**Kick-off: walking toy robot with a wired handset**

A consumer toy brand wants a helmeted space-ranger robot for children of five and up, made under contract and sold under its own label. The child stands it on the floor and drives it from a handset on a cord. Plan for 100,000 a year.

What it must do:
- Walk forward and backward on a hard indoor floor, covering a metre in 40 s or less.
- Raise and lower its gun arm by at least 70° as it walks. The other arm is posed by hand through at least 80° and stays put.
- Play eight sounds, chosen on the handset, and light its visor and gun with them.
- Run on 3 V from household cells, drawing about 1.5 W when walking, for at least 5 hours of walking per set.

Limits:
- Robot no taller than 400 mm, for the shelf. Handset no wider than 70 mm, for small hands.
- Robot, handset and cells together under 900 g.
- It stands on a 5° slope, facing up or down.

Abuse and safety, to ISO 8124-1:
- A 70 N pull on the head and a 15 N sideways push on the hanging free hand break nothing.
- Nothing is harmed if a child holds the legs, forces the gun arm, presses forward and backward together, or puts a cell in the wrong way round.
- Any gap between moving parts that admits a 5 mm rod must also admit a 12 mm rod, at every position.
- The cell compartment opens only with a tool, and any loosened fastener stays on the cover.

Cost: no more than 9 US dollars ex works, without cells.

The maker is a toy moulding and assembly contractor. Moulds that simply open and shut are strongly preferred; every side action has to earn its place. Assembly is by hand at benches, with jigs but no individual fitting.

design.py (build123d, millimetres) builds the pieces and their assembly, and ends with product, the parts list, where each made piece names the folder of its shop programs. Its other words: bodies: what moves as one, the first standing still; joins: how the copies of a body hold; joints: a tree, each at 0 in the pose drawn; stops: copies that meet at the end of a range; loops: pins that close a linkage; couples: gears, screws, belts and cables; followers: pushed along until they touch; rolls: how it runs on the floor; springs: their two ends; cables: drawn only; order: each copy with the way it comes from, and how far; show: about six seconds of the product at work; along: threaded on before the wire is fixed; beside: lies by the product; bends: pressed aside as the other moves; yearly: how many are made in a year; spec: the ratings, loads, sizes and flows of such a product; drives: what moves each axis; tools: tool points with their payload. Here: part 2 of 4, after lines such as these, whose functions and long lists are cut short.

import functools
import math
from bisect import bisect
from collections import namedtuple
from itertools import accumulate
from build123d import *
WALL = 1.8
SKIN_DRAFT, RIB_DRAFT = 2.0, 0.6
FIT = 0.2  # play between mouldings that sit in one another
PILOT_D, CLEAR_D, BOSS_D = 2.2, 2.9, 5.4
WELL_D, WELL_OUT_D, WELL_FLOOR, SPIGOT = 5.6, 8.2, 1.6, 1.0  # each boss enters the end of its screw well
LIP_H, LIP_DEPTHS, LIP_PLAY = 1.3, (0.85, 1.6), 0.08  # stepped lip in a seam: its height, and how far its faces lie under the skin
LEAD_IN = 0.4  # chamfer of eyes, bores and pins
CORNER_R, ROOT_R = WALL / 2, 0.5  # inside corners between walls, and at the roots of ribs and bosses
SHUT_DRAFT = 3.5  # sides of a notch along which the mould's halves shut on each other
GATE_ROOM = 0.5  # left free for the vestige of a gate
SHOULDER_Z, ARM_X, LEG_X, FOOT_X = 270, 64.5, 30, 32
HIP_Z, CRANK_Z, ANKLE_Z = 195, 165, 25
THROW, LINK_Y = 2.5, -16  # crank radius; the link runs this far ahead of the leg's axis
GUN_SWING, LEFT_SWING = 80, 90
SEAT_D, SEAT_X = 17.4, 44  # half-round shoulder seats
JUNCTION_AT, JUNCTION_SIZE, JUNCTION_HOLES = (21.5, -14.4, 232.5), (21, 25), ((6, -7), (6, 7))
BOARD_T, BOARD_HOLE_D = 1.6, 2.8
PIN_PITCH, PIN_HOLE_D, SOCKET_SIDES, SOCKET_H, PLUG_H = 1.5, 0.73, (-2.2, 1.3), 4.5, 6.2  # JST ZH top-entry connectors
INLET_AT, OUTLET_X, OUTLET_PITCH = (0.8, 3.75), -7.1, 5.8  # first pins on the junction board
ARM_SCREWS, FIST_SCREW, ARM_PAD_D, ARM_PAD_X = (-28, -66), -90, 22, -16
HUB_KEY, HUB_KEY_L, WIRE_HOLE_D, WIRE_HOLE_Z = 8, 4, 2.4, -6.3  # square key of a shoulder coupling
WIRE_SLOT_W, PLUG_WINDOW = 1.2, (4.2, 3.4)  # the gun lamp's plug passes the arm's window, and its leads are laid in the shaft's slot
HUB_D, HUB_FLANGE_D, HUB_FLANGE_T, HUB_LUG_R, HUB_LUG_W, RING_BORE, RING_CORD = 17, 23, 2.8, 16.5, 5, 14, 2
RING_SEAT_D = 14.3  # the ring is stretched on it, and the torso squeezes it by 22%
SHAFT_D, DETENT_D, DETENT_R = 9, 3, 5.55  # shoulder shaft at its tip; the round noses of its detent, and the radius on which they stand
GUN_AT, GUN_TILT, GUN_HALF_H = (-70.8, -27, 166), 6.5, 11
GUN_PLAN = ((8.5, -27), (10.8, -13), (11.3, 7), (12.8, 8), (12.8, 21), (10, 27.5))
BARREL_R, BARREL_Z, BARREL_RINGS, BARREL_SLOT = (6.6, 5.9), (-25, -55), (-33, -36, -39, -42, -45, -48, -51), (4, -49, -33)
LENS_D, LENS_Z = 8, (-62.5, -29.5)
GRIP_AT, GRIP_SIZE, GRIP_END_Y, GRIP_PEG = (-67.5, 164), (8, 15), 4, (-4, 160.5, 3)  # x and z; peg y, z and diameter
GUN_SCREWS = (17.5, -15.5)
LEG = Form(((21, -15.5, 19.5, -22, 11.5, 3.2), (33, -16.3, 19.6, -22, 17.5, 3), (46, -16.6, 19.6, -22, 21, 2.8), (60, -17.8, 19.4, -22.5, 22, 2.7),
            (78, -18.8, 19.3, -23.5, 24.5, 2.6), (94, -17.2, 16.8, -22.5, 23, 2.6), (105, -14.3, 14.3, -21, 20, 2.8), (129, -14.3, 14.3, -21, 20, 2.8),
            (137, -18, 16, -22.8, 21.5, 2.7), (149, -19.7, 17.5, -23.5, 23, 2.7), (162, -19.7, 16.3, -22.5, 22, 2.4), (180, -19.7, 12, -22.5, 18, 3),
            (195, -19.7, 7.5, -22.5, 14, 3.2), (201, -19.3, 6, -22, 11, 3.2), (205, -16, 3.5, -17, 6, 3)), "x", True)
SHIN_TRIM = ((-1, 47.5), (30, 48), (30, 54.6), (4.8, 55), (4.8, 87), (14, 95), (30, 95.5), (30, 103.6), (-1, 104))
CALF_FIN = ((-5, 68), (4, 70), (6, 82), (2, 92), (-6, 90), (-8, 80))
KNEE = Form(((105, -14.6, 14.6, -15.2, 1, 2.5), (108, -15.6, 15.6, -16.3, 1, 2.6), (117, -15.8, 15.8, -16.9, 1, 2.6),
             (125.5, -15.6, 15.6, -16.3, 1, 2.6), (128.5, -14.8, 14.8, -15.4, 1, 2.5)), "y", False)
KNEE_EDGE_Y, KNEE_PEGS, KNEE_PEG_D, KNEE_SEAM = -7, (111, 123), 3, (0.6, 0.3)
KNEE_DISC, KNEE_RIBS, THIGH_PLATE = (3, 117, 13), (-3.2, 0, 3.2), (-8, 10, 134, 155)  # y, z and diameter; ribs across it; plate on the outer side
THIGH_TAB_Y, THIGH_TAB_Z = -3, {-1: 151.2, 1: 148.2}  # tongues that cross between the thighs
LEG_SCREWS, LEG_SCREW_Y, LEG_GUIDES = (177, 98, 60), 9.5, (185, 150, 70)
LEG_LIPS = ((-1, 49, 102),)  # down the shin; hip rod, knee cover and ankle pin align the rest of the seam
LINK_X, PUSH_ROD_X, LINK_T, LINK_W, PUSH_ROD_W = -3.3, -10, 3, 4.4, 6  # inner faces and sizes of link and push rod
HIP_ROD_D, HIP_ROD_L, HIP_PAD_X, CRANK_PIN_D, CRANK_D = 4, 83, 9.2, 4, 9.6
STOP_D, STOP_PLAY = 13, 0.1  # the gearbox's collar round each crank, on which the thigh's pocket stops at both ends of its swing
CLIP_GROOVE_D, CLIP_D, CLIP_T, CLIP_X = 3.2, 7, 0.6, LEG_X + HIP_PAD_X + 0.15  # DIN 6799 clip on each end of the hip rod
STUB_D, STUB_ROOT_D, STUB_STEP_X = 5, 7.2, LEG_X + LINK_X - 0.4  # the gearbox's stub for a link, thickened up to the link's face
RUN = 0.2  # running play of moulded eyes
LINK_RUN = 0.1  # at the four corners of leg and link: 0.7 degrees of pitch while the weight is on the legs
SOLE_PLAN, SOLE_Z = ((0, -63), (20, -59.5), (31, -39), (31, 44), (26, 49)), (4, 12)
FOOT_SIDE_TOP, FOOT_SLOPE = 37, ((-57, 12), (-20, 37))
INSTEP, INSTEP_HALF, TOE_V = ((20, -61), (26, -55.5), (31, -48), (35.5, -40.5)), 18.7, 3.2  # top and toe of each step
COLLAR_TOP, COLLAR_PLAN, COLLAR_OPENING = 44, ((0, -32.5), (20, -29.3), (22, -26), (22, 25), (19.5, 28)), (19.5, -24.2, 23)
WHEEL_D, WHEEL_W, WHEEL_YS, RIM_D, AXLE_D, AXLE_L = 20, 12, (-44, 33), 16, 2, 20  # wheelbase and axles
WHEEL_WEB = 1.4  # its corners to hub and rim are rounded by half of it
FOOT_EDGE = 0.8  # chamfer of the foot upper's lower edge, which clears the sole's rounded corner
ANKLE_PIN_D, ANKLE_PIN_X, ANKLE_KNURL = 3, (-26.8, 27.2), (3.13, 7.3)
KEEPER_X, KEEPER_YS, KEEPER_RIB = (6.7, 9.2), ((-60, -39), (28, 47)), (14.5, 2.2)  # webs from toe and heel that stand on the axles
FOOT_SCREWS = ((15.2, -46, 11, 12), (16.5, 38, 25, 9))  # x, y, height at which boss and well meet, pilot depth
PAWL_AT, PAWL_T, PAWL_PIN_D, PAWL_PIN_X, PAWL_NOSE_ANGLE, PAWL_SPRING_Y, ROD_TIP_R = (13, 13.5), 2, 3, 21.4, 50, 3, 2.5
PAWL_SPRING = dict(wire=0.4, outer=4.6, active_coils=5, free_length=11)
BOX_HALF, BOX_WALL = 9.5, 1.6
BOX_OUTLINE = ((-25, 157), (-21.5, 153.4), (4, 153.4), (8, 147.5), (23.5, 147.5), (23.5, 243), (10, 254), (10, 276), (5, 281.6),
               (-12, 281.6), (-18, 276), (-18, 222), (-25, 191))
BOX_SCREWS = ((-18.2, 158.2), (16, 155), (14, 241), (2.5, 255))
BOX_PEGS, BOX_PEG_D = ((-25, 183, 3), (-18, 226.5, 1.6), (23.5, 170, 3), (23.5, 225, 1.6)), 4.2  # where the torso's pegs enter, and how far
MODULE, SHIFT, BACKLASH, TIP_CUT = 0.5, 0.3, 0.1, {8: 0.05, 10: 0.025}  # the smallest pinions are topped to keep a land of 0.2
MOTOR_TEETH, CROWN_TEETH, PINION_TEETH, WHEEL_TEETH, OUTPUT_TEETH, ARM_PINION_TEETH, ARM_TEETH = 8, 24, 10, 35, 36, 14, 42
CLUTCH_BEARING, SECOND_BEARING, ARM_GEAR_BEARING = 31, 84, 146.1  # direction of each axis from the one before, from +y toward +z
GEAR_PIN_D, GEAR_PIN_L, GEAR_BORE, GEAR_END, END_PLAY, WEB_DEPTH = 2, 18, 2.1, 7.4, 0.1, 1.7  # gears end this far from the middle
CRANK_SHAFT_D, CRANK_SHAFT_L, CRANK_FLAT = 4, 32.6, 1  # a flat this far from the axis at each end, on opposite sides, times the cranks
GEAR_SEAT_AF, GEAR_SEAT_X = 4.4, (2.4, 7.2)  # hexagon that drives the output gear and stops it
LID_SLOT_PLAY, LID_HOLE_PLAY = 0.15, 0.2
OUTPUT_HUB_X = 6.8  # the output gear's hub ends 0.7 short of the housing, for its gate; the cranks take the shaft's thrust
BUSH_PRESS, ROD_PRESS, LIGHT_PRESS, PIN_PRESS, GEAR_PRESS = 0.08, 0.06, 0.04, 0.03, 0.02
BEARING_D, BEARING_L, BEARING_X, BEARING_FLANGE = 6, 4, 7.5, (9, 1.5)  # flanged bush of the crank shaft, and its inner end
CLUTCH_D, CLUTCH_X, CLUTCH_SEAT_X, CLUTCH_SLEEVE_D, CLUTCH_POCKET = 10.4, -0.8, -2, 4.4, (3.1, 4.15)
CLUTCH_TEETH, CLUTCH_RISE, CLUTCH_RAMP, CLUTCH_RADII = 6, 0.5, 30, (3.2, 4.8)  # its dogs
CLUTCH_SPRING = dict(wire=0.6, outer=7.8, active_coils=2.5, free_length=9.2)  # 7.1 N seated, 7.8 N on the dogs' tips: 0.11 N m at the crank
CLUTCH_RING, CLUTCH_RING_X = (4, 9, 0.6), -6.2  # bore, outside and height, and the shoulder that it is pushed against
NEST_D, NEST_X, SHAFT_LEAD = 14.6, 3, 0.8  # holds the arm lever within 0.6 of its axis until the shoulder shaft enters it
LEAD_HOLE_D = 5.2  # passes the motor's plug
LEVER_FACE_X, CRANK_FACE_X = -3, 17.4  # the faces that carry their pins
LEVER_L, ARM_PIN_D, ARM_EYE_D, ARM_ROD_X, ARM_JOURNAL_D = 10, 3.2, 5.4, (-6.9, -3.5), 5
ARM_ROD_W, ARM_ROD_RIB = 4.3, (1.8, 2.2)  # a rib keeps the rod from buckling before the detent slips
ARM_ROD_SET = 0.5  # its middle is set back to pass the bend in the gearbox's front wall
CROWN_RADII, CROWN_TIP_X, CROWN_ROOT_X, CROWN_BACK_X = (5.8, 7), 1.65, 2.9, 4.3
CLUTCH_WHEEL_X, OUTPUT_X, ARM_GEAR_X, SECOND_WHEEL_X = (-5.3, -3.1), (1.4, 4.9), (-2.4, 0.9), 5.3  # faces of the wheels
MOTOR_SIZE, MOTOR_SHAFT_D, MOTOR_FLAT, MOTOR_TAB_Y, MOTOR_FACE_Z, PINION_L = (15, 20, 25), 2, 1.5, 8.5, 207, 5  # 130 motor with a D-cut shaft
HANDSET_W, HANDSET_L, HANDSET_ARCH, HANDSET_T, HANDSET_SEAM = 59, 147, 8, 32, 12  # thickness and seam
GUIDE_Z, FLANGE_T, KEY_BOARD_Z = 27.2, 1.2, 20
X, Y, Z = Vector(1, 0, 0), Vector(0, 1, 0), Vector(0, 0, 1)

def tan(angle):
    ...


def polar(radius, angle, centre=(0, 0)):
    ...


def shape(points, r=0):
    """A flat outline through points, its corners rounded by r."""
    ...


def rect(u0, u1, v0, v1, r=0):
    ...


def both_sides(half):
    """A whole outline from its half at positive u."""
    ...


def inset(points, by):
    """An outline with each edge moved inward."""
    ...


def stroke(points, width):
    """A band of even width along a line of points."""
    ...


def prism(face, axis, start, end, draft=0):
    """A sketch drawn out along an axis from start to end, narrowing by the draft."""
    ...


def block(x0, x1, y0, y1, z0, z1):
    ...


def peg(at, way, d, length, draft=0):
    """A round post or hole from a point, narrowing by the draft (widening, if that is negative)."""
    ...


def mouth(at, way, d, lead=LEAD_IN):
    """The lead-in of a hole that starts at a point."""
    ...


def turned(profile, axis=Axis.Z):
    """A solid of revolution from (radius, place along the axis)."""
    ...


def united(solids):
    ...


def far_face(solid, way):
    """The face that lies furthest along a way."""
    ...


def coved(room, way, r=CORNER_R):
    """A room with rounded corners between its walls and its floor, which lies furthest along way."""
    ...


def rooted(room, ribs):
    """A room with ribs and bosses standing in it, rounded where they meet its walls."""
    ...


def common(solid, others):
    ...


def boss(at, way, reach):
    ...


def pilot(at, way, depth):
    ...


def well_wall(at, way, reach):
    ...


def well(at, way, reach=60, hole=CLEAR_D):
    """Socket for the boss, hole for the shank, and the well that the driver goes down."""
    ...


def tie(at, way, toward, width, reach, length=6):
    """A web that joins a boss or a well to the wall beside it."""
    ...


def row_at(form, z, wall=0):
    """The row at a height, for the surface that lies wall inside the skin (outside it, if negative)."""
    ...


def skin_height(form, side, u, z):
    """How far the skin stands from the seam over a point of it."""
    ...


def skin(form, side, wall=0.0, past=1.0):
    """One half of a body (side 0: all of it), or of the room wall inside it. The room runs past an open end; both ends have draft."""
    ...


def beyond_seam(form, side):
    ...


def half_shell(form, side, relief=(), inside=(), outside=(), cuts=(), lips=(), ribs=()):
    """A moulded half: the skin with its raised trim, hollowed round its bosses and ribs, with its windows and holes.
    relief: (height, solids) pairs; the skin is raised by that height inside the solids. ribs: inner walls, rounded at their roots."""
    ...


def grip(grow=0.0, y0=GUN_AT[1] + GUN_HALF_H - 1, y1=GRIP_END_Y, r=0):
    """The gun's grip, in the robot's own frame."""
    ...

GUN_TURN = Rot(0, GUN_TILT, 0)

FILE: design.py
def gun_room(side, wall=WALL):
    return prism(shape(inset(both_sides(GUN_PLAN), wall)), "y", 0, side * (GUN_HALF_H - wall), 7)


def barrel_bore(grow=0.0):
    """Seat of the lens with its flange, and of the lamp behind it."""
    r, z0, z1 = (LENS_D + FIT) / 2 + grow, BARREL_Z[1] - 2, LENS_Z[1]
    groove = LENS_D / 2 + 0.8 + GATE_ROOM + grow
    return turned(((0, z0), (r, z0), (r, z1 - 1.6), (groove, z1 - 1.6), (groove, z1 + 0.1), (2.95 + grow, z1 + 0.1),
                   (2.95 + grow, z1 + 1.3), (2.3 + grow, z1 + 1.3), (2.3 + grow, z1 + 7), (0, z1 + 7)))


def gun_screws():
    return [Vector(0, 0, z) for z in GUN_SCREWS]


def gun_half(side):
    (r0, r1), (z0, z1) = BARREL_R, BARREL_Z
    radius = lambda z: r0 + (r1 - r0) * (z - z0) / (z1 - z0)
    grooves = [p for z in BARREL_RINGS for p in ((radius(z), z + 0.6), (radius(z) - 0.45, z), (radius(z), z - 0.6))]
    top = -GUN_HALF_H + 0.3
    with BuildPart() as half:
        add(turned(((0, z0), (r0, z0), *grooves, (r1, z1 + 0.4), (r1 - 0.8, z1), (0, z1))))
        split(bisect_by=Plane.XZ, keep=Keep.TOP if side < 0 else Keep.BOTTOM)
        add(prism(shape(both_sides(GUN_PLAN)), "y", 0, side * GUN_HALF_H, 7))
        if side < 0:  # sight rail, side plates and knobs
            add([prism(rect(-4.8, 4.8, -1.5, 18, 0.8), "y", top, top - 1.6, 8),
                 *(prism(rect(s * 6.6, s * 10.4, 9, 21, 0.6), "y", top, top - 1.1, 8) for s in (1, -1)),
                 prism(rect(-1.8, 1.8, -10.5, -3.5, 1.2), "y", top, top - 1.5, 8), peg((0, top, -15), -Y, 4.2, 1.2, 8),
                 prism(shape(both_sides(((3.8, -24), (2.8, -19))), 0.6), "y", top, top - 1.5, 8), prism(rect(-8.8, 8.8, -12.4, -11.4), "y", top, top - 0.8)])
            add([prism(rect(-2.6, 2.6, z, z + 1.3), "y", top - 1.5, top - 2.1) for z in (1, 3.7, 6.4, 9.1, 11.8, 14.5)])
        posts = [boss(p, Y, 10) if side < 0 else well_wall(p, Y, 10) for p in gun_screws()]
        room = coved(gun_room(side), Y * side).cut(*posts).solid()
        add(room.fillet(ROOT_R, far_face(room, Y * side).inner_wires().edges()), mode=Mode.SUBTRACT)
        add(barrel_bore(), mode=Mode.SUBTRACT)
        if side < 0:
            add([peg(p + Y * SPIGOT, -Y, BOSS_D, SPIGOT + 0.5) for p in gun_screws()])
            add([*(pilot(p, Y, GUN_HALF_H - WALL) for p in gun_screws()), barrel_slot()], mode=Mode.SUBTRACT)
        else:
            add(united(c for p in gun_screws() for c in well(p, Y)), mode=Mode.SUBTRACT)
    return half.part


def barrel_slot():
    w, z0, z1 = BARREL_SLOT
    return prism(rect(-w / 2, w / 2, z0, z1, 1.5), "y", -2, -9)


def make_gun_top():
    with BuildPart() as top:
        add(GUN_TURN * gun_half(-1))
    return top.part


def grip_hollow(grow=0.0):
    return Pos(-Vector(GUN_AT)) * grip(grow - 1.4, GUN_AT[1] + GUN_HALF_H - WALL - 0.5, GRIP_END_Y + 1, CORNER_R)


def grip_cross_hole():
    y, z, d = GRIP_PEG
    return peg(Vector(GRIP_AT[0] - 8, y, z) - Vector(GUN_AT), X, d + FIT / 2, 16)


def make_gun_bottom():
    with BuildPart() as bottom:
        add(GUN_TURN * gun_half(1))
        add(Pos(-Vector(GUN_AT)) * grip())  # hollow, for the lamp's wires
        fillet(bottom.edges(Select.NEW), ROOT_R)
        add([grip_hollow(), grip_cross_hole()], mode=Mode.SUBTRACT)
    return bottom.part


def make_muzzle_lens():
    r, (tip, back) = LENS_D / 2, LENS_Z
    with BuildPart() as lens:
        with BuildSketch(Plane.XZ):
            with BuildLine():
                Polyline((r - 0.3, tip + r), (r, back - 1.4), (r + 0.8, back - 1.4), (r + 0.8, back), (r - 1.3, back), (r - 1.65, tip + r))
                RadiusArc((r - 1.65, tip + r), (0, tip + 1.65), r - 1.65)
                Line((0, tip + 1.65), (0, tip + 0.3))
                RadiusArc((0, tip + 0.3), (r - 0.3, tip + r), 0.3 - r)
            make_face()
        revolve(axis=Axis.Z)
    return lens.part


# ================================================================ Legs
def leg_screws():
    return [Vector(0, LEG_SCREW_Y, z) for z in LEG_SCREWS]


def knee_holes():
    return [peg((0, -25, z), Y, KNEE_PEG_D + FIT / 2, 7) for z in KNEE_PEGS]


POCKET_X = PUSH_ROD_X - 0.4 - WALL
POCKET_D = STOP_D + 2 * (THROW + STOP_PLAY)


def crank_pocket(grow=0.0):
    return peg((POCKET_X + grow / 2, 0, CRANK_Z), -X, POCKET_D + grow, 12, -RIB_DRAFT)


def leg_holes():
    """Hip and ankle bores, and a notch in which the link's lower pin rises and falls."""
    across = lambda z, d: peg((-30, 0, z), X, d + LINK_RUN, 60)
    half = ANKLE_PIN_D / 2 + 0.5
    return [across(HIP_Z, HIP_ROD_D), across(ANKLE_Z, ANKLE_PIN_D), prism(rect(LINK_Y - half, LINK_Y + half, 10, ANKLE_Z + half + 1.4, 1.8), "x", -30, 30)]


def stub_window():
    half = STUB_ROOT_D / 2 + 0.5
    return prism(rect(LINK_Y - half, LINK_Y + half, HIP_Z - half - 1.4, HIP_Z + half + 1.4, half - 0.1), "x", LINK_X - 1, -22, RIB_DRAFT)


@functools.cache
def leg_half(side):
    """The outer (+1) or inner (-1) half of the left leg. The outer half is the lid: it is screwed on from outside, over link and push rod."""
    near_seam = lambda z0, z1, x: block(-side * 0.5, side * x, -30, -10, z0, z1)
    on_side = lambda face: prism(face, "x", side * 10, side * 30)
    (knee_y, knee_z, knee_d), fin = KNEE_DISC, shape(CALF_FIN, 1)
    low = [prism(shape([(side * x, z) for x, z in SHIN_TRIM]).intersect(rect(-side * 0.5, side * 40, 0, 200)).face(), "y", -35, 35),
           near_seam(143, 157, 1.2), *(near_seam(z, z + 1.3, 8) for z in ((141, 144, 147) if side > 0 else (151, 154))),
           *([on_side(rect(*THIGH_PLATE, 3))] if side > 0 else [])]
    high = [near_seam(92.5, 99, 4.5), peg((side * 8, knee_y, knee_z), X * side, knee_d, 15), on_side(shape(inset(CALF_FIN, 1)))]  # shin clasp, knee disc
    highest = [on_side(Face(fin.outer_wire(), [shape(inset(CALF_FIN, 2.2), 0.6).outer_wire()])),
               *(on_side(rect(knee_y - 4, knee_y + 4, knee_z + z - 0.8, knee_z + z + 0.8, 0.6)) for z in KNEE_RIBS)]
    relief = [(0.8, low), (1.5, high), (2.4, highest)]
    cheek = FOOT_X - LEG_X + side * (COLLAR_OPENING[0] - 0.2)
    ankle = peg((cheek, 0, ANKLE_Z), -X * side, 6.6, 3)
    rib = lambda y0, y1, z, tip: prism(rect(y0, y1, z - 0.95, z + 0.95), "x", side * 22, tip, RIB_DRAFT)  # guides
    rod_top, rod_half = PUSH_ROD_X + LINK_T + 0.3, PUSH_ROD_W / 2 + 2
    if side > 0:
        guides = [g for z in LEG_GUIDES for g in (rib(-rod_half, rod_half - 1, z, rod_top), rib(-26, LINK_Y + 4, z, 0))]
        return half_shell(LEG, side, relief, outside=[ankle, peg((HIP_PAD_X, 0, HIP_Z), -X, 9, 3)], lips=LEG_LIPS,
                          inside=[*(well_wall(p, X, 25) for p in leg_screws()), *guides, peg((0, 0, HIP_Z), X, 7.2, 12, -RIB_DRAFT),
                                  peg((14, 0, ANKLE_Z), X, 6.4, 8)],
                          cuts=[*(c for p in leg_screws() for c in well(p, X)), *leg_holes(), *knee_holes()])
    notch = lambda y, w, z, floor: prism(rect(y - w / 2, y + w / 2, z - 3, z + 3), "x", floor + LINK_T + 1, floor - RUN, RIB_DRAFT)
    guides = [g for z in LEG_GUIDES for g in (rib(-rod_half, rod_half, z, rod_top - 0.1).cut(notch(0, PUSH_ROD_W + 0.4, z, PUSH_ROD_X)),
                                              rib(-26, LINK_Y + LINK_W / 2 + 2.4, z, -LIP_H - 0.4).cut(notch(LINK_Y, LINK_W + 0.6, z, LINK_X)))]
    reach = THROW + (CRANK_PIN_D + RUN) / 2 + 0.2
    slot = prism(rect(-(CRANK_PIN_D + RUN) / 2, (CRANK_PIN_D + RUN) / 2, CRANK_Z - reach, CRANK_Z + reach, 2), "x", PUSH_ROD_X, PUSH_ROD_X - 4)
    return half_shell(LEG, side, relief, outside=[ankle], lips=LEG_LIPS,
                      inside=[*(boss(p, X, 25) for p in leg_screws()), *guides, peg((-14, 0, HIP_Z), -X, 7.2, 8, -RIB_DRAFT),
                              peg((POCKET_X + WALL, 0, CRANK_Z), -X, POCKET_D + 3.2, 12, -RIB_DRAFT), peg((POCKET_X + WALL, 0, ANKLE_Z), -X, 6.4, 8)],
                      cuts=[*(pilot(p, X, skin_height(LEG, -1, p.Y, p.Z) - 2.2) for p in leg_screws()), *leg_holes(), *knee_holes(), crank_pocket(), slot,
                            stub_window()])


def inner_leg(hand):
    z = THIGH_TAB_Z[hand]
    with BuildPart() as half:
        add(leg_half(-1))
        add(prism(rect(THIGH_TAB_Y - 5, THIGH_TAB_Y + 1.8, z - 1.2, z + 1.2, 0.6), "x", -18.6, -LEG_X - 2, 1))
    return half.part


def make_left_leg_outer():
    return leg_half(1)


def make_left_leg_inner():
    return inner_leg(1)


def make_right_leg_outer():
    return mirror(leg_half(1), Plane.YZ)


def make_right_leg_inner():
    return mirror(inner_leg(-1), Plane.YZ)


def knee_seat():
    """The leg's section at the knee, with room for cement, from the cover's own origin."""
    _, _, x, y0, y1, n = row_at(LEG, 117)
    middle, deep = (y0 + y1) / 2 - KNEE_EDGE_Y, (y1 - y0) / 2 + 0.08
    power = lambda v: math.copysign(abs(v) ** (2 / n), v)
    turns = [math.radians(a) for a in (-80, -65, -50, -35, -20, -8, 0, 8, 20, 35, 50, 65, 80)]
    points = [((x + 0.2) * power(math.sin(t)), middle - deep * power(math.cos(t)), 100) for t in turns]
    return Solid.extrude(Face(Wire([Edge.make_spline(points), Edge.make_line(points[-1], points[0])])), Z * 35)


def make_knee_cover():
    with BuildPart() as cover:
        add(skin(KNEE, -1))
        add([beyond_seam(KNEE, -1), knee_seat()], mode=Mode.SUBTRACT)
        add(block(-KNEE_SEAM[0] / 2, KNEE_SEAM[0] / 2, -20, -10, KNEE.rows[0][0] + 1, KNEE.rows[-1][0] - 1).cut(skin(KNEE, -1, KNEE_SEAM[1])), mode=Mode.SUBTRACT)
        add([peg((0, row_at(LEG, z)[3] - KNEE_EDGE_Y - 0.8, z), Y, KNEE_PEG_D, 2.5) for z in KNEE_PEGS])
    return cover.part


# ================================================================ Feet
FLOOR_Z = SOLE_Z[0] + WALL
AXLE_Z = WHEEL_D / 2


def foot_solid(wall=0.0, r=0.0):
    """Side body, steps of the instep and collar: the outside, or the room wall inside it, with its corners rounded by r."""
    z0, plan = FLOOR_Z - 0.5 * bool(wall), inset(both_sides(SOLE_PLAN), WALL + FIT + wall)
    (y0, h0), (y1, h1) = FOOT_SLOPE
    profile = inset(((y0 - 2 * (y1 - y0), h0 - 2 * (h1 - h0)), (y1, h1), (60, h1), (60, h0 - 2 * (h1 - h0))), wall)
    parts = common(prism(shape(plan), "z", z0, FOOT_SIDE_TOP + 1, 4), [prism(shape(profile), "x", -40, 40)])
    for k, (top, toe) in enumerate(INSTEP):
        step = both_sides(((0, toe + 0.1), (INSTEP_HALF - 0.3 * k, toe + TOE_V), (INSTEP_HALF - 0.3 * k, 0)))
        parts.append(prism(shape(inset(step, wall)), "z", z0, top - wall, 2.5))
    collar = inset(both_sides(COLLAR_PLAN), wall)
    if wall:  # the room under the collar is narrower, to leave cheeks for the ankle pins
        collar = [(max(min(u, 17.5), -17.5), v) for u, v in collar[:2] + collar[4:6] + collar[-1:]]
    parts.append(prism(shape(collar), "z", z0, COLLAR_TOP - wall, 1))
    if r:
        parts = [part.fillet(r, part.edges() - far_face(part, -Z).edges()) for part in parts]
    return united(parts)[0]


def collar_opening():
    x, y0, y1 = COLLAR_OPENING
    return prism(rect(-x - 0.2, x + 0.2, y0 - 0.2, y1 + 0.2, 5), "z", PAWL_AT[1], COLLAR_TOP + 0.5, RIB_DRAFT)


def foot_screws():
    return [(Vector(s * x, y, z), depth) for x, y, z, depth in FOOT_SCREWS for s in (1, -1)]


def ankle_pin_holes(side):
    """From one side: through wall and cheek, with a seat for the pin's head."""
    holes = [peg((side * 17, y, ANKLE_Z), X * side, ANKLE_PIN_D + 0.08, 30) for y in (0, LINK_Y)]
    return holes + [peg((ANKLE_PIN_X[1], y, ANKLE_Z), X, 5.6, 47 - ANKLE_PIN_X[1]) for y in (0, LINK_Y) if side > 0]


def make_foot_upper():
    x, cheek_x = COLLAR_OPENING[0], COLLAR_OPENING[0] + 2.3
    cheeks = [prism(rect(s * (x - 1), s * cheek_x, LINK_Y - 6, PAWL_AT[0] + 3.5), "z", FOOT_SIDE_TOP - 1, PAWL_AT[1] + PAWL_PIN_D / 2 + FIT,
                    RIB_DRAFT) for s in (1, -1)]
    (x0, x1), (rib_x, rib_t) = KEEPER_X, KEEPER_RIB
    keepers = [prism(rect(s * x0, s * x1, *ys), "z", COLLAR_TOP, AXLE_Z + 0.05, RIB_DRAFT).cut(peg((0, y, AXLE_Z), X * s, AXLE_D + 0.1, rib_x))
               for y, ys in zip(WHEEL_YS, KEEPER_YS) for s in (1, -1)]  # each has a half-round seat for its axle, and a cross rib
    ribs = [prism(rect(s * (x0 + 1), s * rib_x, y - rib_t / 2, y + rib_t / 2), "z", COLLAR_TOP, AXLE_Z + AXLE_D / 2 + 0.3, RIB_DRAFT)
            for y in WHEEL_YS for s in (1, -1)]
    for k in (2, 3):  # the tall webs of the heel are rounded to their cross ribs
        tee = keepers[k].fuse(ribs[k]).solid()
        keepers[k] = tee.fillet(ROOT_R, new_edges(keepers[k], ribs[k], combined=tee).sort_by(SortBy.LENGTH)[-2:])
    room = rooted(foot_solid(WALL, CORNER_R), [*keepers, *(boss(p, -Z, 30) for p, _ in foot_screws())]).cut(*ribs[:2], *cheeks).solid()
    under_deck = room.edges().filter_by_position(Axis.Z, FOOT_SIDE_TOP - WALL - 0.01, FOOT_SIDE_TOP - WALL + 0.01)
    cheek_roots = [edge for edge in under_deck if abs(abs(edge.center().X) - cheek_x) < 0.1]
    chamfered = prism(shape(inset(both_sides(SOLE_PLAN), WALL + FIT - FOOT_EDGE)), "z", FLOOR_Z + 2 * FOOT_EDGE, FLOOR_Z - 0.1, 45)
    with BuildPart() as foot:
        add(foot_solid())
        add(block(-40, 40, -70, 60, 0, FLOOR_Z + 1.5 * FOOT_EDGE).cut(chamfered), mode=Mode.SUBTRACT)
        add(room.fillet(CORNER_R, cheek_roots), mode=Mode.SUBTRACT)
        add(collar_opening(), mode=Mode.SUBTRACT)
        add(united([*(pilot(p, -Z, depth) for p, depth in foot_screws()), *ankle_pin_holes(1), *ankle_pin_holes(-1)]), mode=Mode.SUBTRACT)
    return foot.part


def wheel_windows():
    return [prism(rect(-WHEEL_W / 2 - 0.8, WHEEL_W / 2 + 0.8, y - 9.9, y + 9.9), "z", 0, FLOOR_Z + 0.1) for y in WHEEL_YS]


def make_sole():
    low, top = SOLE_Z
    plan = both_sides(SOLE_PLAN)

    def bearing(side, x0, x1, y, z, d, slot):
        """A post with a half-round seat, closed at its outer end, for an axle's end"""
        post = prism(rect(side * x0, side * (x1 + 1.6), y - d / 2 - 1.7, y + d / 2 + 1.7), "z", FLOOR_Z - 0.1, z + d / 2 - 0.1, RIB_DRAFT)
        seat = Edge.make_three_point_arc((y - d / 2, z), (y, z - d / 2), (y + d / 2, z))
        corners = dict.fromkeys(((y + d / 2, z), (y + slot / 2, z), (y + slot / 2, z + 5), (y - slot / 2, z + 5), (y - slot / 2, z), (y - d / 2, z)))
        return post.cut(prism(Face(Wire([seat, *Wire.make_polygon(corners, close=False).edges()])), "x", 0, side * x1))

    with BuildPart() as sole:
        with BuildSketch(Plane.XY.offset(top)):
            add(shape(plan))
        extrude(amount=low - top, taper=1)
        with BuildSketch(Plane.XY.offset(top)):
            add(shape(inset(plan, WALL - 0.05)))
        extrude(amount=FLOOR_Z - top, taper=1, mode=Mode.SUBTRACT)
        fillet(sole.faces().filter_by(Plane.XY).sort_by(Axis.Z)[1].edges(), CORNER_R)
        heel = SOLE_PLAN[-1][1] - WALL - FIT  # a pocket in the rim takes the vestige of the upper's gate
        add(prism(rect(-3, 3, heel - 2, heel + GATE_ROOM + 0.1, 0.5), "z", top, FLOOR_Z + FOOT_EDGE / 2, 1), mode=Mode.SUBTRACT)
        add([bearing(s, WHEEL_W / 2 + 0.85, AXLE_L / 2 + 0.2, y, AXLE_Z, AXLE_D + 0.1, 10) for s in (1, -1) for y in WHEEL_YS])
        add([bearing(s, PAWL_PIN_X - 2.6, PAWL_PIN_X + 0.2, *PAWL_AT, PAWL_PIN_D + RUN, PAWL_PIN_D + RUN) for s in (1, -1)])
        add([well_wall(p, -Z, p.Z - FLOOR_Z + 0.5) for p, _ in foot_screws()])
        add(peg((0, PAWL_SPRING_Y, FLOOR_Z - 0.1), Z, PAWL_SPRING["outer"] - 2 * PAWL_SPRING["wire"] - 0.6, 1.8, 5))  # spring seat
        add(united([*wheel_windows(), *(c for p, _ in foot_screws() for c in well(p, -Z))]), mode=Mode.SUBTRACT)
    return sole.part


# ================================================================ Wheels, brakes and the links inside the legs
def make_wheel():
    """Rim, web and hub of a roller."""
    with BuildPart() as wheel:
        with BuildSketch(Plane.XZ):
            bore, half, rim, web = (AXLE_D + 0.15) / 2, WHEEL_W / 2, RIM_D / 2, WHEEL_WEB / 2
            Polygon(*((r, s * z) for s in (1, -1) for r, z in ((bore, half + 0.6), (2.3, half + 0.6), (2.4, web), (rim - 1.5, web), (rim - 1.4, half),
                                                              (rim - 0.07, half), (rim, 0.01))[::s]), align=None)
        revolve(axis=Axis.Z)
        fillet(wheel.edges().filter_by(lambda edge: abs(abs(edge.center().Z) - WHEEL_WEB / 2) < 0.001), WHEEL_WEB / 2)
    return wheel.part


def make_tyre():
    with BuildPart() as tyre:
        Cylinder(WHEEL_D / 2, WHEEL_W)
        chamfer(tyre.edges().filter_by(GeomType.CIRCLE), 0.6)
        Hole(RIM_D / 2 - 0.3)  # stretched on the rim
    return tyre.part


def pin_profile(d, length, lead=0.3):
    return [(0, -length / 2), (d / 2 - lead, -length / 2), (d / 2, lead - length / 2), (d / 2, length / 2 - lead), (d / 2 - lead, length / 2),
            (0, length / 2)]


def revolved(profile):
    with BuildPart() as piece:
        with BuildSketch(Plane.XZ):
            add(shape(profile))
        revolve(axis=Axis.Z)
    return piece.part


def ankle_pin_profile():
    r, length, (knurl_d, knurl_l) = ANKLE_PIN_D / 2, ANKLE_PIN_X[1] - ANKLE_PIN_X[0], ANKLE_KNURL
    return [(0, -length), (r - 0.3, -length), (r, 0.5 - length), (r, -knurl_l - 0.3), (knurl_d / 2, -knurl_l), (knurl_d / 2, 0), (2.5, 0), (2.5, 0.7),
            (2.1, 1.1), (0, 1.1)]


def make_ankle_pin():
    return revolved(ankle_pin_profile())


CLIP_GROOVES = [sorted((s * CLIP_X, s * (CLIP_X + CLIP_T + 0.05))) for s in (1, -1)]


def make_hip_rod():
    with BuildPart() as rod:
        add(revolved(pin_profile(HIP_ROD_D, HIP_ROD_L, LEAD_IN)))
        add([revolved(((CLIP_GROOVE_D / 2, z0), (HIP_ROD_D, z0), (HIP_ROD_D, z1), (CLIP_GROOVE_D / 2, z1))) for z0, z1 in CLIP_GROOVES], mode=Mode.SUBTRACT)
    return rod.part


CRANK_HUB_X = BEARING_X + BEARING_L + 0.15


def hexagon(across_flats):
    return shape([polar(across_flats / math.sqrt(3), 60 * k) for k in range(6)])


def make_crank_shaft():
    with BuildPart() as shaft:
        add(revolved(pin_profile(CRANK_SHAFT_D, CRANK_SHAFT_L, LEAD_IN)))
        with BuildSketch(Plane.XY.offset(GEAR_SEAT_X[0])):
            add(hexagon(GEAR_SEAT_AF))
        extrude(amount=GEAR_SEAT_X[1] - GEAR_SEAT_X[0])
        add([block(-CRANK_SHAFT_D, CRANK_SHAFT_D, -s * CRANK_FLAT, -s * CRANK_SHAFT_D, s * CRANK_HUB_X, s * CRANK_SHAFT_L) for s in (1, -1)], mode=Mode.SUBTRACT)
    return shaft.part


def pawl_nose():
    """Where the pawl bears on the rear tyre, from its pivot."""
    y, z = polar(WHEEL_D / 2, 180 - PAWL_NOSE_ANGLE, (WHEEL_YS[1], AXLE_Z))
    return y - PAWL_AT[0], z - PAWL_AT[1]


def make_pawl():
    """A see-saw: the spring lifts its tail and sets the nose on the tyre, and the push rod presses the tail down again."""
    (y, z), half = pawl_nose(), PAWL_T / 2
    with BuildPart() as pawl:
        with BuildSketch(Plane.XY.offset(-half)):
            add(rect(-14, 14, -PAWL_AT[0] - 2.5, 0, 1))
        extrude(amount=PAWL_T)
        with BuildSketch(Plane.YZ):
            Circle(PAWL_PIN_D / 2)
        extrude(amount=PAWL_PIN_X, both=True)
        with BuildSketch(Plane.YZ):
            add(shape(((0, -0.9), (1.8, -0.8), (y - 1.3, z + 0.3), (y, z), (y + 0.6, z + 1.1), (y, z + 2.4), (y - 2, z + 2.3), (0, 1.1))))
        extrude(amount=5, both=True)
        add(peg((0, PAWL_SPRING_Y - PAWL_AT[0], 0), -Z, 2.2, half + 1, 5))  # spring seat
    return pawl.part


def coil(spring, length):
    with BuildPart() as tube:
        Cylinder(spring["outer"] / 2, length, align=(Align.CENTER, Align.CENTER, Align.MIN))
        Hole(spring["outer"] / 2 - spring["wire"])
    return tube.part


# With its crank pin at the bottom, a push rod holds the pawl open by this angle.
PAWL_LIFT = math.degrees(math.asin((ROD_TIP_R + PAWL_T / 2) / math.hypot(PAWL_AT[0], PAWL_T / 2 + ROD_TIP_R - THROW))
                         - math.atan2(PAWL_T / 2 + ROD_TIP_R - THROW, PAWL_AT[0]))


def pawl_spring_length(lift):
    reach = PAWL_AT[0] - PAWL_SPRING_Y + PAWL_SPRING["outer"] / 2
    return round(PAWL_AT[1] - PAWL_T / 2 / math.cos(math.radians(lift)) - reach * tan(lift) - FLOOR_Z, 2)


def make_left_pawl_spring():
    return coil(PAWL_SPRING, pawl_spring_length(0))


def make_right_pawl_spring():
    return coil(PAWL_SPRING, pawl_spring_length(PAWL_LIFT))


def make_leg_link():
    length = HIP_Z - ANKLE_Z
    eyes = ((0, STUB_D + LINK_RUN, 1.5), (-length, ANKLE_PIN_D + LINK_RUN, 1.9))
    with BuildPart() as link:
        with BuildSketch():
            add(rect(-LINK_W / 2, LINK_W / 2, -length, 0))
            for at, bore, rim in eyes:
                with Locations((0, at)):
                    Circle(bore / 2 + rim)
                    Circle(bore / 2, mode=Mode.SUBTRACT)
        extrude(amount=LINK_T)
        add([mouth((0, at, z), way, bore) for at, bore, _ in eyes for z, way in ((0, Z), (LINK_T, -Z))], mode=Mode.SUBTRACT)
    return link.part


def make_push_rod():
    """Its eye rides on the crank pin; its tip meets the pawl's tail at half stroke."""
    length, ankle = CRANK_Z - PAWL_AT[1] - PAWL_T / 2 - ROD_TIP_R, CRANK_Z - ANKLE_Z
    with BuildPart() as rod:
        with BuildSketch():
            add(shape(both_sides(((ROD_TIP_R, -length), (3.4, 3 - length), (3.4, 6 - ankle), (PUSH_ROD_W / 2, 10 - ankle), (PUSH_ROD_W / 2, 0)))))
            Circle(CRANK_PIN_D / 2 + 2)
            Circle((CRANK_PIN_D + RUN) / 2, mode=Mode.SUBTRACT)
            with Locations((0, -length)):
                Circle(ROD_TIP_R)
            with Locations((0, -ankle)):  # clears the ankle pin
                SlotCenterToCenter(2 * THROW + 0.4, ANKLE_PIN_D + 0.7, rotation=90, mode=Mode.SUBTRACT)
        extrude(amount=LINK_T)
        add([mouth((0, 0, z), way, CRANK_PIN_D + RUN) for z, way in ((0, Z), (LINK_T, -Z))], mode=Mode.SUBTRACT)
    return rod.part


# ================================================================ Gearbox. Wheels are built along z, which lies along the robot's x.
def centres(a, b):
    return MODULE * (a + b) / 2


CRANK_AT = (0, CRANK_Z)

CLUTCH_AT = polar(centres(PINION_TEETH, OUTPUT_TEETH), CLUTCH_BEARING, CRANK_AT)
SECOND_AT = polar(centres(PINION_TEETH, WHEEL_TEETH), SECOND_BEARING, CLUTCH_AT)
CROWN_AT = polar(centres(PINION_TEETH, WHEEL_TEETH), 90, SECOND_AT)
ARM_GEAR_AT = polar(centres(ARM_PINION_TEETH, ARM_TEETH), ARM_GEAR_BEARING, CRANK_AT)
GEAR_PINS = (CLUTCH_AT, SECOND_AT, CROWN_AT)
THRUST_X = GEAR_END + END_PLAY

# The arm gear's pin swings the lever through GUN_SWING; the rod's line at both ends of the stroke passes through the gear's axis.
ARM_THROW = LEVER_L * math.sin(math.radians(GUN_SWING / 2))
ARM_SPAN = math.hypot(ARM_GEAR_AT[0], SHOULDER_Z - ARM_GEAR_AT[1])
ARM_ROD_L = math.sqrt(ARM_SPAN ** 2 - LEVER_L ** 2 + ARM_THROW ** 2)
ARM_ROD_ANGLE = math.degrees(math.atan2(SHOULDER_Z - ARM_GEAR_AT[1], -ARM_GEAR_AT[0]) + math.acos(ARM_ROD_L / ARM_SPAN))
ARM_PIN_AT = polar(-ARM_THROW, ARM_ROD_ANGLE, ARM_GEAR_AT)
LEVER_PIN_AT = polar(ARM_ROD_L, ARM_ROD_ANGLE, ARM_PIN_AT)
LEVER_ANGLE = ARM_ROD_ANGLE + 90 + GUN_SWING / 2


def gear_face(teeth):
    """Involute teeth of 20 degrees, one of them on +x. Pinions are shifted out and wheels in."""
    shift = SHIFT if teeth <= ARM_PINION_TEETH else -SHIFT
    pitch = MODULE * teeth / 2
    base, root, tip = pitch * math.cos(math.radians(20)), pitch - MODULE * (1.25 - shift), pitch + MODULE * (1 + shift) - TIP_CUT.get(teeth, 0)
    involute = lambda a: math.tan(a) - a
    at_base = (math.pi / 2 + 2 * shift * tan(20) - (shift < 0) * BACKLASH / MODULE) / teeth + involute(math.radians(20))
    half = lambda r: math.degrees(at_base - involute(math.acos(min(base / r, 1))))
    start, edges = max(base, root), []
    for k in range(teeth):
        at = lambda r, s, n=k: polar(r, 360 * n / teeth + s * half(r))
        for s in (-1, 1):
            edges.append(Edge.make_three_point_arc(at(start, s), at((start + tip) / 2, s), at(tip, s)))
            if start > root:
                edges.append(Edge.make_line(at(root, s), at(start, s)))
        edges += [Edge.make_line(at(tip, -1), at(tip, 1)), Edge.make_line(at(root, 1), at(root, -1, k + 1))]
    face = Face(Wire.combine(edges)[0])
    return face if face.normal_at().Z > 0 else -face


def teeth(count, start, end):
    extrude(Pos(0, 0, start) * gear_face(count), amount=end - start, dir=Z)


def gear_bore():
    """Straight from end to end, with a lead-in for the pin."""
    r = GEAR_BORE / 2
    return turned(((0, -GEAR_END), (r, -GEAR_END), (r, GEAR_END - 0.2), (r + 0.2, GEAR_END), (0, GEAR_END)))


def web_recess(r0, r1, face, grow=0.0):
    """Thins a wheel between its hub and its rim."""
    floor = face - WEB_DEPTH - grow
    return turned(((r0 - grow, face + 0.1), (r0 + 0.2 - grow, floor), (r1 - 0.2 + grow, floor), (r1 + grow, face + 0.1)))


OUTPUT_WEB, ARM_GEAR_WEB = (3.9, 6.7, OUTPUT_X[1]), (3.6, 8.2, ARM_GEAR_X[1])


def make_motor_pinion():
    with BuildPart() as pinion:
        teeth(MOTOR_TEETH, 0, PINION_L)
        with BuildSketch():  # pressed on the motor's shaft, and driven by its flat
            Circle((MOTOR_SHAFT_D - LIGHT_PRESS) / 2)
            add(rect(MOTOR_FLAT - MOTOR_SHAFT_D / 2, 2, -2, 2), mode=Mode.SUBTRACT)
        extrude(amount=PINION_L, mode=Mode.SUBTRACT)
    return pinion.part


def face_tooth(r0, r1, inner, outer, root, tip):
    """A radial tooth on a wheel's face: half widths at root and tip, at its inner and its outer end."""
    return Solid.make_loft([Wire.make_polygon([(r, -a, root), (r, a, root), (r, b, tip), (r, -b, tip)]) for r, (a, b) in ((r0, inner), (r1, outer))],
                           ruled=True)


def make_crown_gear():
    with BuildPart() as crown:
        add(peg((0, 0, CROWN_ROOT_X), Z, 2 * CROWN_RADII[1] + 0.2, CROWN_BACK_X - CROWN_ROOT_X))
        teeth(PINION_TEETH, CROWN_BACK_X, GEAR_END)
        tooth = face_tooth(*CROWN_RADII, (0.52, 0.2), (0.71, 0.13), CROWN_ROOT_X, CROWN_TIP_X)
        add([tooth.rotate(Axis.Z, 360 * k / CROWN_TEETH) for k in range(CROWN_TEETH)])
        add(peg((0, 0, CROWN_ROOT_X), -Z, 4.4, CROWN_ROOT_X + GEAR_END, RIB_DRAFT))
        add(gear_bore(), mode=Mode.SUBTRACT)
    return crown.part


def make_second_gear():
    with BuildPart() as gear:
        teeth(WHEEL_TEETH, SECOND_WHEEL_X, GEAR_END - 0.2)
        add(peg((0, 0, SECOND_WHEEL_X), -Z, 6.5, SECOND_WHEEL_X - CLUTCH_WHEEL_X[1] - 0.5, RIB_DRAFT))
        add(peg((0, 0, SECOND_WHEEL_X), Z, 5, GEAR_END - SECOND_WHEEL_X))
        teeth(PINION_TEETH, -GEAR_END, CLUTCH_WHEEL_X[1] + 0.5)
        add(gear_bore(), mode=Mode.SUBTRACT)
    return gear.part


def clutch_dogs(root, tip, phase):
    """Face teeth with ramped flanks, which ride over each other against the spring."""
    widths = lambda r: [r * tan(90 / CLUTCH_TEETH) - 0.02 + s * CLUTCH_RISE / 2 / tan(CLUTCH_RAMP) for s in (1, -1)]
    dog = face_tooth(*CLUTCH_RADII, *map(widths, CLUTCH_RADII), root, tip)
    return [dog.rotate(Axis.Z, 360 * (k + phase) / CLUTCH_TEETH) for k in range(CLUTCH_TEETH)]


def spring_pocket(grow=0.0):
    (r0, r1), floor, face = CLUTCH_POCKET, CLUTCH_SEAT_X + grow, CLUTCH_WHEEL_X[0] - 0.1
    return turned(((r0 - grow, face), (r0 + 0.05 - grow, floor), (r1 - 0.05 + grow, floor), (r1 + grow, face)))


def make_clutch_wheel():
    """Slides on the pinion's sleeve, on a hub that runs under its teeth; the spring lies round the hub."""
    with BuildPart() as wheel:
        teeth(WHEEL_TEETH, *CLUTCH_WHEEL_X)
        add(peg((0, 0, CLUTCH_WHEEL_X[1]), Z, CLUTCH_D, CLUTCH_X - CLUTCH_WHEEL_X[1]))
        add(clutch_dogs(CLUTCH_X, CLUTCH_X + CLUTCH_RISE, 0))
        add([spring_pocket(), mouth((0, 0, CLUTCH_X), -Z, CLUTCH_SLEEVE_D + LINK_RUN, 0.3)], mode=Mode.SUBTRACT)
        Hole((CLUTCH_SLEEVE_D + LINK_RUN) / 2)
    return wheel.part


def make_clutch_pinion():
    face, tip_r = CLUTCH_X + CLUTCH_RISE, (CLUTCH_RING[0] + LIGHT_PRESS) / 2
    with BuildPart() as pinion:
        add(turned(((0, -GEAR_END), (tip_r - 0.2, -GEAR_END), (tip_r, 0.3 - GEAR_END), (tip_r, CLUTCH_RING_X), (CLUTCH_SLEEVE_D / 2, CLUTCH_RING_X),
                    (CLUTCH_SLEEVE_D / 2, face), (CLUTCH_D / 2, face), (CLUTCH_D / 2, OUTPUT_X[0] - 0.5), (0, OUTPUT_X[0] - 0.5))))
        add(clutch_dogs(face, CLUTCH_X, 0.5))
        teeth(PINION_TEETH, OUTPUT_X[0] - 0.5, OUTPUT_X[1])
        add(peg((0, 0, OUTPUT_X[1]), Z, 3.9, GEAR_END - OUTPUT_X[1]))
        add(gear_bore(), mode=Mode.SUBTRACT)
    return pinion.part


def make_clutch_spring():
    return coil(CLUTCH_SPRING, CLUTCH_SEAT_X - CLUTCH_RING_X)


def gear_socket(grow=0.0):
    return prism(hexagon(GEAR_SEAT_AF + 2 * grow), "z", GEAR_SEAT_X[0] - grow, OUTPUT_HUB_X + 0.1)


def make_output_gear():
    """The shaft's hexagon drives it and stops it; its bore only centres it, and stretches the thin pinion by 0.5%."""
    with BuildPart() as gear:
        teeth(OUTPUT_TEETH, *OUTPUT_X)
        teeth(ARM_PINION_TEETH, ARM_GEAR_X[0] - 0.3, OUTPUT_X[0])
        add(peg((0, 0, OUTPUT_X[1]), Z, 7.4, OUTPUT_HUB_X - OUTPUT_X[1]))
        add([web_recess(*OUTPUT_WEB), gear_socket()], mode=Mode.SUBTRACT)
        add(peg((0, 0, OUTPUT_HUB_X), -Z, GEAR_SEAT_AF + 0.9, 0.6, 45), mode=Mode.SUBTRACT)  # lead-in
        Hole((CRANK_SHAFT_D - GEAR_PRESS) / 2)
    return gear.part


def rod_pin(radius, face):
    """Pin for an eye of the arm rod, on a shoulder."""
    return [peg((radius, 0, face), -Z, 5, face - ARM_ROD_X[1] - 0.15), peg((radius, 0, face), -Z, ARM_PIN_D, face + GEAR_END + 0.3, RIB_DRAFT)]


def make_arm_gear():
    with BuildPart() as gear:
        teeth(ARM_TEETH, *ARM_GEAR_X)
        add(peg((0, 0, ARM_GEAR_X[1]), Z, ARM_JOURNAL_D, BOX_HALF - 0.2 - ARM_GEAR_X[1], RIB_DRAFT))
        add(rod_pin(ARM_THROW, ARM_GEAR_X[0]))
        add(web_recess(*ARM_GEAR_WEB), mode=Mode.SUBTRACT)
        Hole(1.1)
    return gear.part


def make_arm_rod():
    thick, (rib_w, rib_h) = ARM_ROD_X[1] - ARM_ROD_X[0] - 0.4, ARM_ROD_RIB
    spine = ((0, 0), (ARM_ROD_L / 2, -ARM_ROD_SET), (ARM_ROD_L, 0))
    with BuildPart() as rod:
        with BuildSketch():
            add(shape([*((u, v - ARM_ROD_W / 2) for u, v in spine), *((u, v + ARM_ROD_W / 2) for u, v in reversed(spine))]))
            with Locations((0, 0), (ARM_ROD_L, 0)):
                Circle(ARM_EYE_D / 2)
                Circle((ARM_PIN_D + 0.12) / 2, mode=Mode.SUBTRACT)
        extrude(amount=thick)
        add(prism(rect(19, ARM_ROD_L - 12, -rib_w / 2, rib_w / 2, 0.6), "z", thick, thick + rib_h, 1))  # ends clear of gear and lever
    return rod.part


def lever_slit():
    return prism(rect(-9, -2, -1.4, 1.4), "z", LEVER_FACE_X + 12, LEVER_FACE_X, SHUT_DRAFT)


def make_arm_lever():
    """A slit ring whose two noses sit in grooves of the shoulder shaft; it springs open when the arm is forced."""
    bore, face = SHAFT_D / 2 + 0.18, LEVER_FACE_X
    with BuildPart() as lever:
        add(peg((0, 0, face), Z, 2 * bore + 4, THRUST_X + 0.2 - face, RIB_DRAFT))
        with BuildSketch(Plane.XY.offset(face)):
            add(shape(((2, -4.5), (LEVER_L, -ARM_EYE_D / 2), (LEVER_L, ARM_EYE_D / 2), (2, 4.5))))
            with Locations((LEVER_L, 0)):
                Circle(ARM_EYE_D / 2)
        extrude(amount=3)
        add(rod_pin(LEVER_L, face))
        noses = [peg((*polar(DETENT_R, 180 + s * 45), face), Z, DETENT_D, 12, -RIB_DRAFT) for s in (1, -1)]
        add(peg((0, 0, face), Z, 2 * bore, 12, RIB_DRAFT).cut(*noses), mode=Mode.SUBTRACT)
        add(peg((0, 0, face), Z, 2 * (bore + 0.6), 1.4, 45), mode=Mode.SUBTRACT)  # leads the shaft into the bore and under the noses
        add(lever_slit(), mode=Mode.SUBTRACT)
    return lever.part


def make_crank():
    face = CRANK_FACE_X
    with BuildPart() as crank:
        add(peg((0, 0, face), -Z, CRANK_D, face - CRANK_HUB_X, RIB_DRAFT))
        add(peg((THROW, 0, face), Z, CRANK_PIN_D, LEG_X + PUSH_ROD_X + LINK_T + 0.6 - face))
        chamfer(crank.edges().sort_by(Axis.Z)[-1], 0.6)
        with BuildSketch(Plane.XY.offset(CRANK_HUB_X)):  # pushed lightly on the shaft until it bottoms; the flat lies opposite the pin
            Circle((CRANK_SHAFT_D - LIGHT_PRESS) / 2)
            add(rect(-CRANK_SHAFT_D, -CRANK_FLAT, -CRANK_SHAFT_D, CRANK_SHAFT_D), mode=Mode.SUBTRACT)
        extrude(amount=CRANK_SHAFT_L / 2 - CRANK_HUB_X, mode=Mode.SUBTRACT)
        add(mouth((0, 0, CRANK_HUB_X), Z, CRANK_SHAFT_D - LIGHT_PRESS, 0.3), mode=Mode.SUBTRACT)
    return crank.part


def box_room(side, wall=BOX_WALL):
    return prism(shape(inset(BOX_OUTLINE, wall), 3.2 - wall), "x", 0, side * (BOX_HALF - wall), 1)


def box_screws():
    return [Vector(0, y, z) for y, z in BOX_SCREWS]


def box_peg_holes():
    return [peg((0, y - 3, z), Y, BOX_PEG_D + FIT / 2, 6) for y, z, _ in BOX_PEGS]


def stub_core(side, grow=0.0):
    step, end = STUB_STEP_X - WALL, STUB_STEP_X + 2.2
    profile = ((2.25, 6), (1.95, step), (1.2, step), (1.15, end))
    return turned([(0, side * 6), *((r + grow / 2, side * (x + grow / 2)) for r, x in profile), (0, side * (end + grow / 2))], Axis((0, LINK_Y, HIP_Z), X))


def stop_collar(side):
    """Stands round the crank, close enough to back it up, and takes the push of a leg that is forced to the end of its swing."""
    floor, seat, tip = LEG_X + POCKET_X, BEARING_X + BEARING_L - BEARING_FLANGE[1], CRANK_FACE_X - 0.4
    outer = lambda x: STOP_D / 2 + (floor - x) * tan(RIB_DRAFT)
    inner = lambda x: CRANK_D / 2 + 0.2 - (CRANK_FACE_X - x) * tan(RIB_DRAFT)
    profile = ((0, BOX_HALF - 0.1), (outer(BOX_HALF), BOX_HALF - 0.1), (outer(tip - LEAD_IN), tip - LEAD_IN), (outer(tip) - LEAD_IN, tip),
               (inner(tip), tip), (inner(seat), seat), (0, seat))
    return turned([(r, side * x) for r, x in profile], Axis((0, *CRANK_AT), X))


def link_stub(side):
    r, root, end = STUB_D / 2, STUB_ROOT_D / 2, STUB_STEP_X + LINK_T + 1.2
    profile = ((0, BOX_HALF - 0.1), (root, BOX_HALF - 0.1), (root - (STUB_STEP_X - BOX_HALF) * tan(RIB_DRAFT), STUB_STEP_X), (r, STUB_STEP_X),
               (r, end - 0.7), (r - 0.7, end), (0, end))
    return turned([(r, side * x) for r, x in profile], Axis((0, LINK_Y, HIP_Z), X))


def pin_seats(side):
    """The gear pins are pressed upright in the left half. The right half is the lid, with a close hole, a slot and a wide hole."""
    out, depth = X * side, GEAR_PIN_L / 2 - 6 + 0.1 * (side < 0)
    hole = lambda spot, d, lead: [peg((side * 6, *spot), out, d, depth), mouth((side * THRUST_X, *spot), out, d, lead)]
    if side > 0:
        return [cut for spot in GEAR_PINS for cut in hole(spot, GEAR_PIN_D - PIN_PRESS, 0.15)]
    width, length = GEAR_PIN_D + PIN_PRESS, GEAR_PIN_D + LID_SLOT_PLAY
    along = Pos(*SECOND_AT) * Rot(0, 0, SECOND_BEARING)
    slot = lambda grow: along * rect(-length / 2 - grow, length / 2 + grow, -width / 2 - grow, width / 2 + grow, 0.5 + grow)
    return [*hole(CLUTCH_AT, width, LEAD_IN), *hole(CROWN_AT, GEAR_PIN_D + LID_HOLE_PLAY, LEAD_IN),
            prism(slot(0), "x", -6, -6 - depth), prism(slot(LEAD_IN + 0.1), "x", 0.1 - THRUST_X, -THRUST_X - LEAD_IN - 0.1, 45)]


def gearbox_half(side):
    out, at = X * side, lambda x, spot: Vector(side * x, *spot)
    motor_y, (flats, across, length) = CROWN_AT[0], MOTOR_SIZE
    with BuildPart() as half:
        add(box_room(side, 0))
        cradle = [prism(rect(motor_y - w, motor_y + w, z - 0.9, z + 0.9), "x", side * 8.5, 0, RIB_DRAFT).cut(peg((0, motor_y, z - 2), Z, d, 4))
                  for w, z, d in ((9, MOTOR_FACE_Z - 0.95, 6.1), (7, MOTOR_FACE_Z + length + 0.95, 10.1))]
        pads = [block(side * (flats / 2 + 0.05), side * 8.5, motor_y - 5, motor_y + 5, z, z + 1.5) for z in (MOTOR_FACE_Z + 4, MOTOR_FACE_Z + length - 6)]
        thrust = [peg(at(THRUST_X, spot), out, d, 1) for spot, d in (*((p, 5.6) for p in GEAR_PINS), ((0, HIP_Z), 7.4))]
        thrust.append(peg(at(BEARING_X, CRANK_AT), out, BEARING_D + 3.4, 2))
        posts = [boss(p, -X, 9) if side > 0 else well_wall(p, -X, 9) for p in box_screws()]
        if side > 0:
            posts += [peg(at(ARM_GEAR_X[1] + 0.15, ARM_GEAR_AT), X, 7.8, 8, -RIB_DRAFT), tie(box_screws()[0], X, -Z, 5, 9),
                      peg((NEST_X, 0, SHOULDER_Z), X, NEST_D + 2.6, 6, -SKIN_DRAFT).cut(peg((NEST_X, 0, SHOULDER_Z), X, NEST_D + 0.1, 6, SKIN_DRAFT))]
        add(coved(box_room(side), out, BOX_WALL / 2).cut(*united([*cradle, *pads, *thrust, *posts])), mode=Mode.SUBTRACT)
        add([*(peg(at(BOX_HALF - 0.1, spot), out, d, h) for spot, d, h in (*((p, 5.6, 0.6) for p in GEAR_PINS), ((0, HIP_Z), 7.4, 0.7))),
             stop_collar(side), link_stub(side)])
        holes = [*pin_seats(side), peg(at(6, CRANK_AT), out, BEARING_D - BUSH_PRESS, 6), peg(at(6, (0, HIP_Z)), out, HIP_ROD_D - ROD_PRESS, 6),
                 peg(at(6, (0, SHOULDER_Z)), out, SHAFT_D + (0.25 if side > 0 else 0.55), 6),
                 stub_core(side), *box_peg_holes()]
        if side > 0:
            add([peg(p - X * SPIGOT, X, BOSS_D, SPIGOT + 0.5) for p in box_screws()])
            holes += [*(pilot(p, -X, BOX_HALF - 1.4) for p in box_screws()), peg(at(0.5, ARM_GEAR_AT), X, ARM_JOURNAL_D + 0.15, 10, RIB_DRAFT),
                      peg(at(6, MOTOR_LEAD_AT), X, LEAD_HOLE_D, 6)]
        else:
            holes += [c for p in box_screws() for c in well(p, -X)]
        add(united(holes), mode=Mode.SUBTRACT)
    return half.part


MOTOR_LEAD_AT = (4, MOTOR_FACE_Z + MOTOR_SIZE[2] + 7)


def make_gearbox_left():
    return gearbox_half(1)


def make_gearbox_right():
    return gearbox_half(-1)


# ---- Shoulder couplings, built along x from the middle of the robot
PAD_X = ARM_X + ARM_PAD_X
FLANGE_X = SEAT_X - 0.2


def coupling(side, lug_w):
    """Flange with its stop lug, and the square key that is screwed into the arm."""
    lug = stroke([polar(r, -LEFT_SWING / 2) for r in (HUB_FLANGE_D / 2 - 1, HUB_LUG_R)], lug_w)
    add(prism(lug, "x", side * (FLANGE_X - HUB_FLANGE_T), side * FLANGE_X, RIB_DRAFT))
    add(peg((side * (FLANGE_X - HUB_FLANGE_T), 0, 0), X * side, HUB_FLANGE_D, HUB_FLANGE_T, RIB_DRAFT))
    add(prism(rect(-HUB_KEY / 2, HUB_KEY / 2, -HUB_KEY / 2, HUB_KEY / 2, 0.6), "x", side * PAD_X, side * (PAD_X + HUB_KEY_L), RIB_DRAFT))


def make_shoulder_hub():
    step = PAD_X - RING_CORD - 1.2
    with BuildPart() as hub:
        add(turned(((0, FLANGE_X), (HUB_D / 2, FLANGE_X), (HUB_D / 2, step), (RING_SEAT_D / 2, step), (RING_SEAT_D / 2, PAD_X), (0, PAD_X)), Axis.X))
        coupling(1, HUB_LUG_W)
        add(turned(((BOSS_D / 2 - 0.1, FLANGE_X - 3), (RING_BORE / 2 - 1.4, FLANGE_X - 3), (RING_BORE / 2 - 1.5, PAD_X - WALL),
                    (BOSS_D / 2, PAD_X - WALL)), Axis.X), mode=Mode.SUBTRACT)
        add(peg((FLANGE_X - 3, 0, 0), X, PILOT_D - 0.1, 15), mode=Mode.SUBTRACT)
    return hub.part


def wire_slot():
    """Narrowest at the arm, where the sleeve is gripped."""
    half = WIRE_SLOT_W / 2 + (PAD_X - FLANGE_X + HUB_FLANGE_T) * tan(SHUT_DRAFT)
    return prism(rect(-half, half, -HUB_FLANGE_D / 2 - 1, WIRE_HOLE_Z), "x", HUB_FLANGE_T - FLANGE_X, -PAD_X, SHUT_DRAFT)


def make_shoulder_shaft():
    tip, floor = BOX_HALF + SHAFT_LEAD, PAD_X - WALL
    with BuildPart() as shaft:
        add(peg((-FLANGE_X, 0, 0), -X, HUB_D, PAD_X - FLANGE_X, RIB_DRAFT))
        coupling(-1, HUB_LUG_W - 0.6)
        add(peg((-floor, 0, 0), X, HUB_D - 3, 6, -1), mode=Mode.SUBTRACT)
        add(peg((tip, 0, 0), -X, SHAFT_D, tip + floor + 0.1, -0.52))
        chamfer(shaft.edges().sort_by(Axis.X)[-1], SHAFT_LEAD)
        add([peg((tip + 1, *polar(DETENT_R, LEVER_ANGLE + 45 + 90 * k)), -X, DETENT_D + 0.38, tip + 4.4, RIB_DRAFT)
             for k in range(4)], mode=Mode.SUBTRACT)
        add(peg((tip, 0, 0), -X, 5.8, tip + FLANGE_X, 0.52), mode=Mode.SUBTRACT)
        add([peg((-FLANGE_X + 1, 0, 0), -X, PILOT_D - 0.1, 12), peg((-FLANGE_X + 3, 0, WIRE_HOLE_Z), -X, WIRE_HOLE_D, 12)], mode=Mode.SUBTRACT)
        add(wire_slot(), mode=Mode.SUBTRACT)
    return shaft.part


OUTLETS = [(OUTLET_X, (1.5 - k) * OUTLET_PITCH + PIN_PITCH / 2) for k in range(4)]  # motor, speaker, eye lamp, gun lamp


def pin_row(first, ways):
    return [(first[0], first[1] - k * PIN_PITCH) for k in range(ways)]


JUNCTION_IN, JUNCTION_OUT = pin_row(INLET_AT, 6), [pin for first in OUTLETS for pin in pin_row(first, 2)]


def make_junction_board():
    with BuildPart() as board:
        with BuildSketch():
            Rectangle(*JUNCTION_SIZE)
            with Locations(*((u, -v) for u, v in JUNCTION_HOLES)):
                Circle(BOARD_HOLE_D / 2, mode=Mode.SUBTRACT)
            with Locations(*JUNCTION_IN, *JUNCTION_OUT):
                Circle(PIN_HOLE_D / 2, mode=Mode.SUBTRACT)
        extrude(amount=BOARD_T)
    return board.part


# ================================================================ Handset
DECK_Z = HANDSET_T - WALL
POST_Z = KEY_BOARD_Z + BOARD_T  # the top shell's bosses for board and contacts end here, and those for the case screws 1 mm lower, in their wells
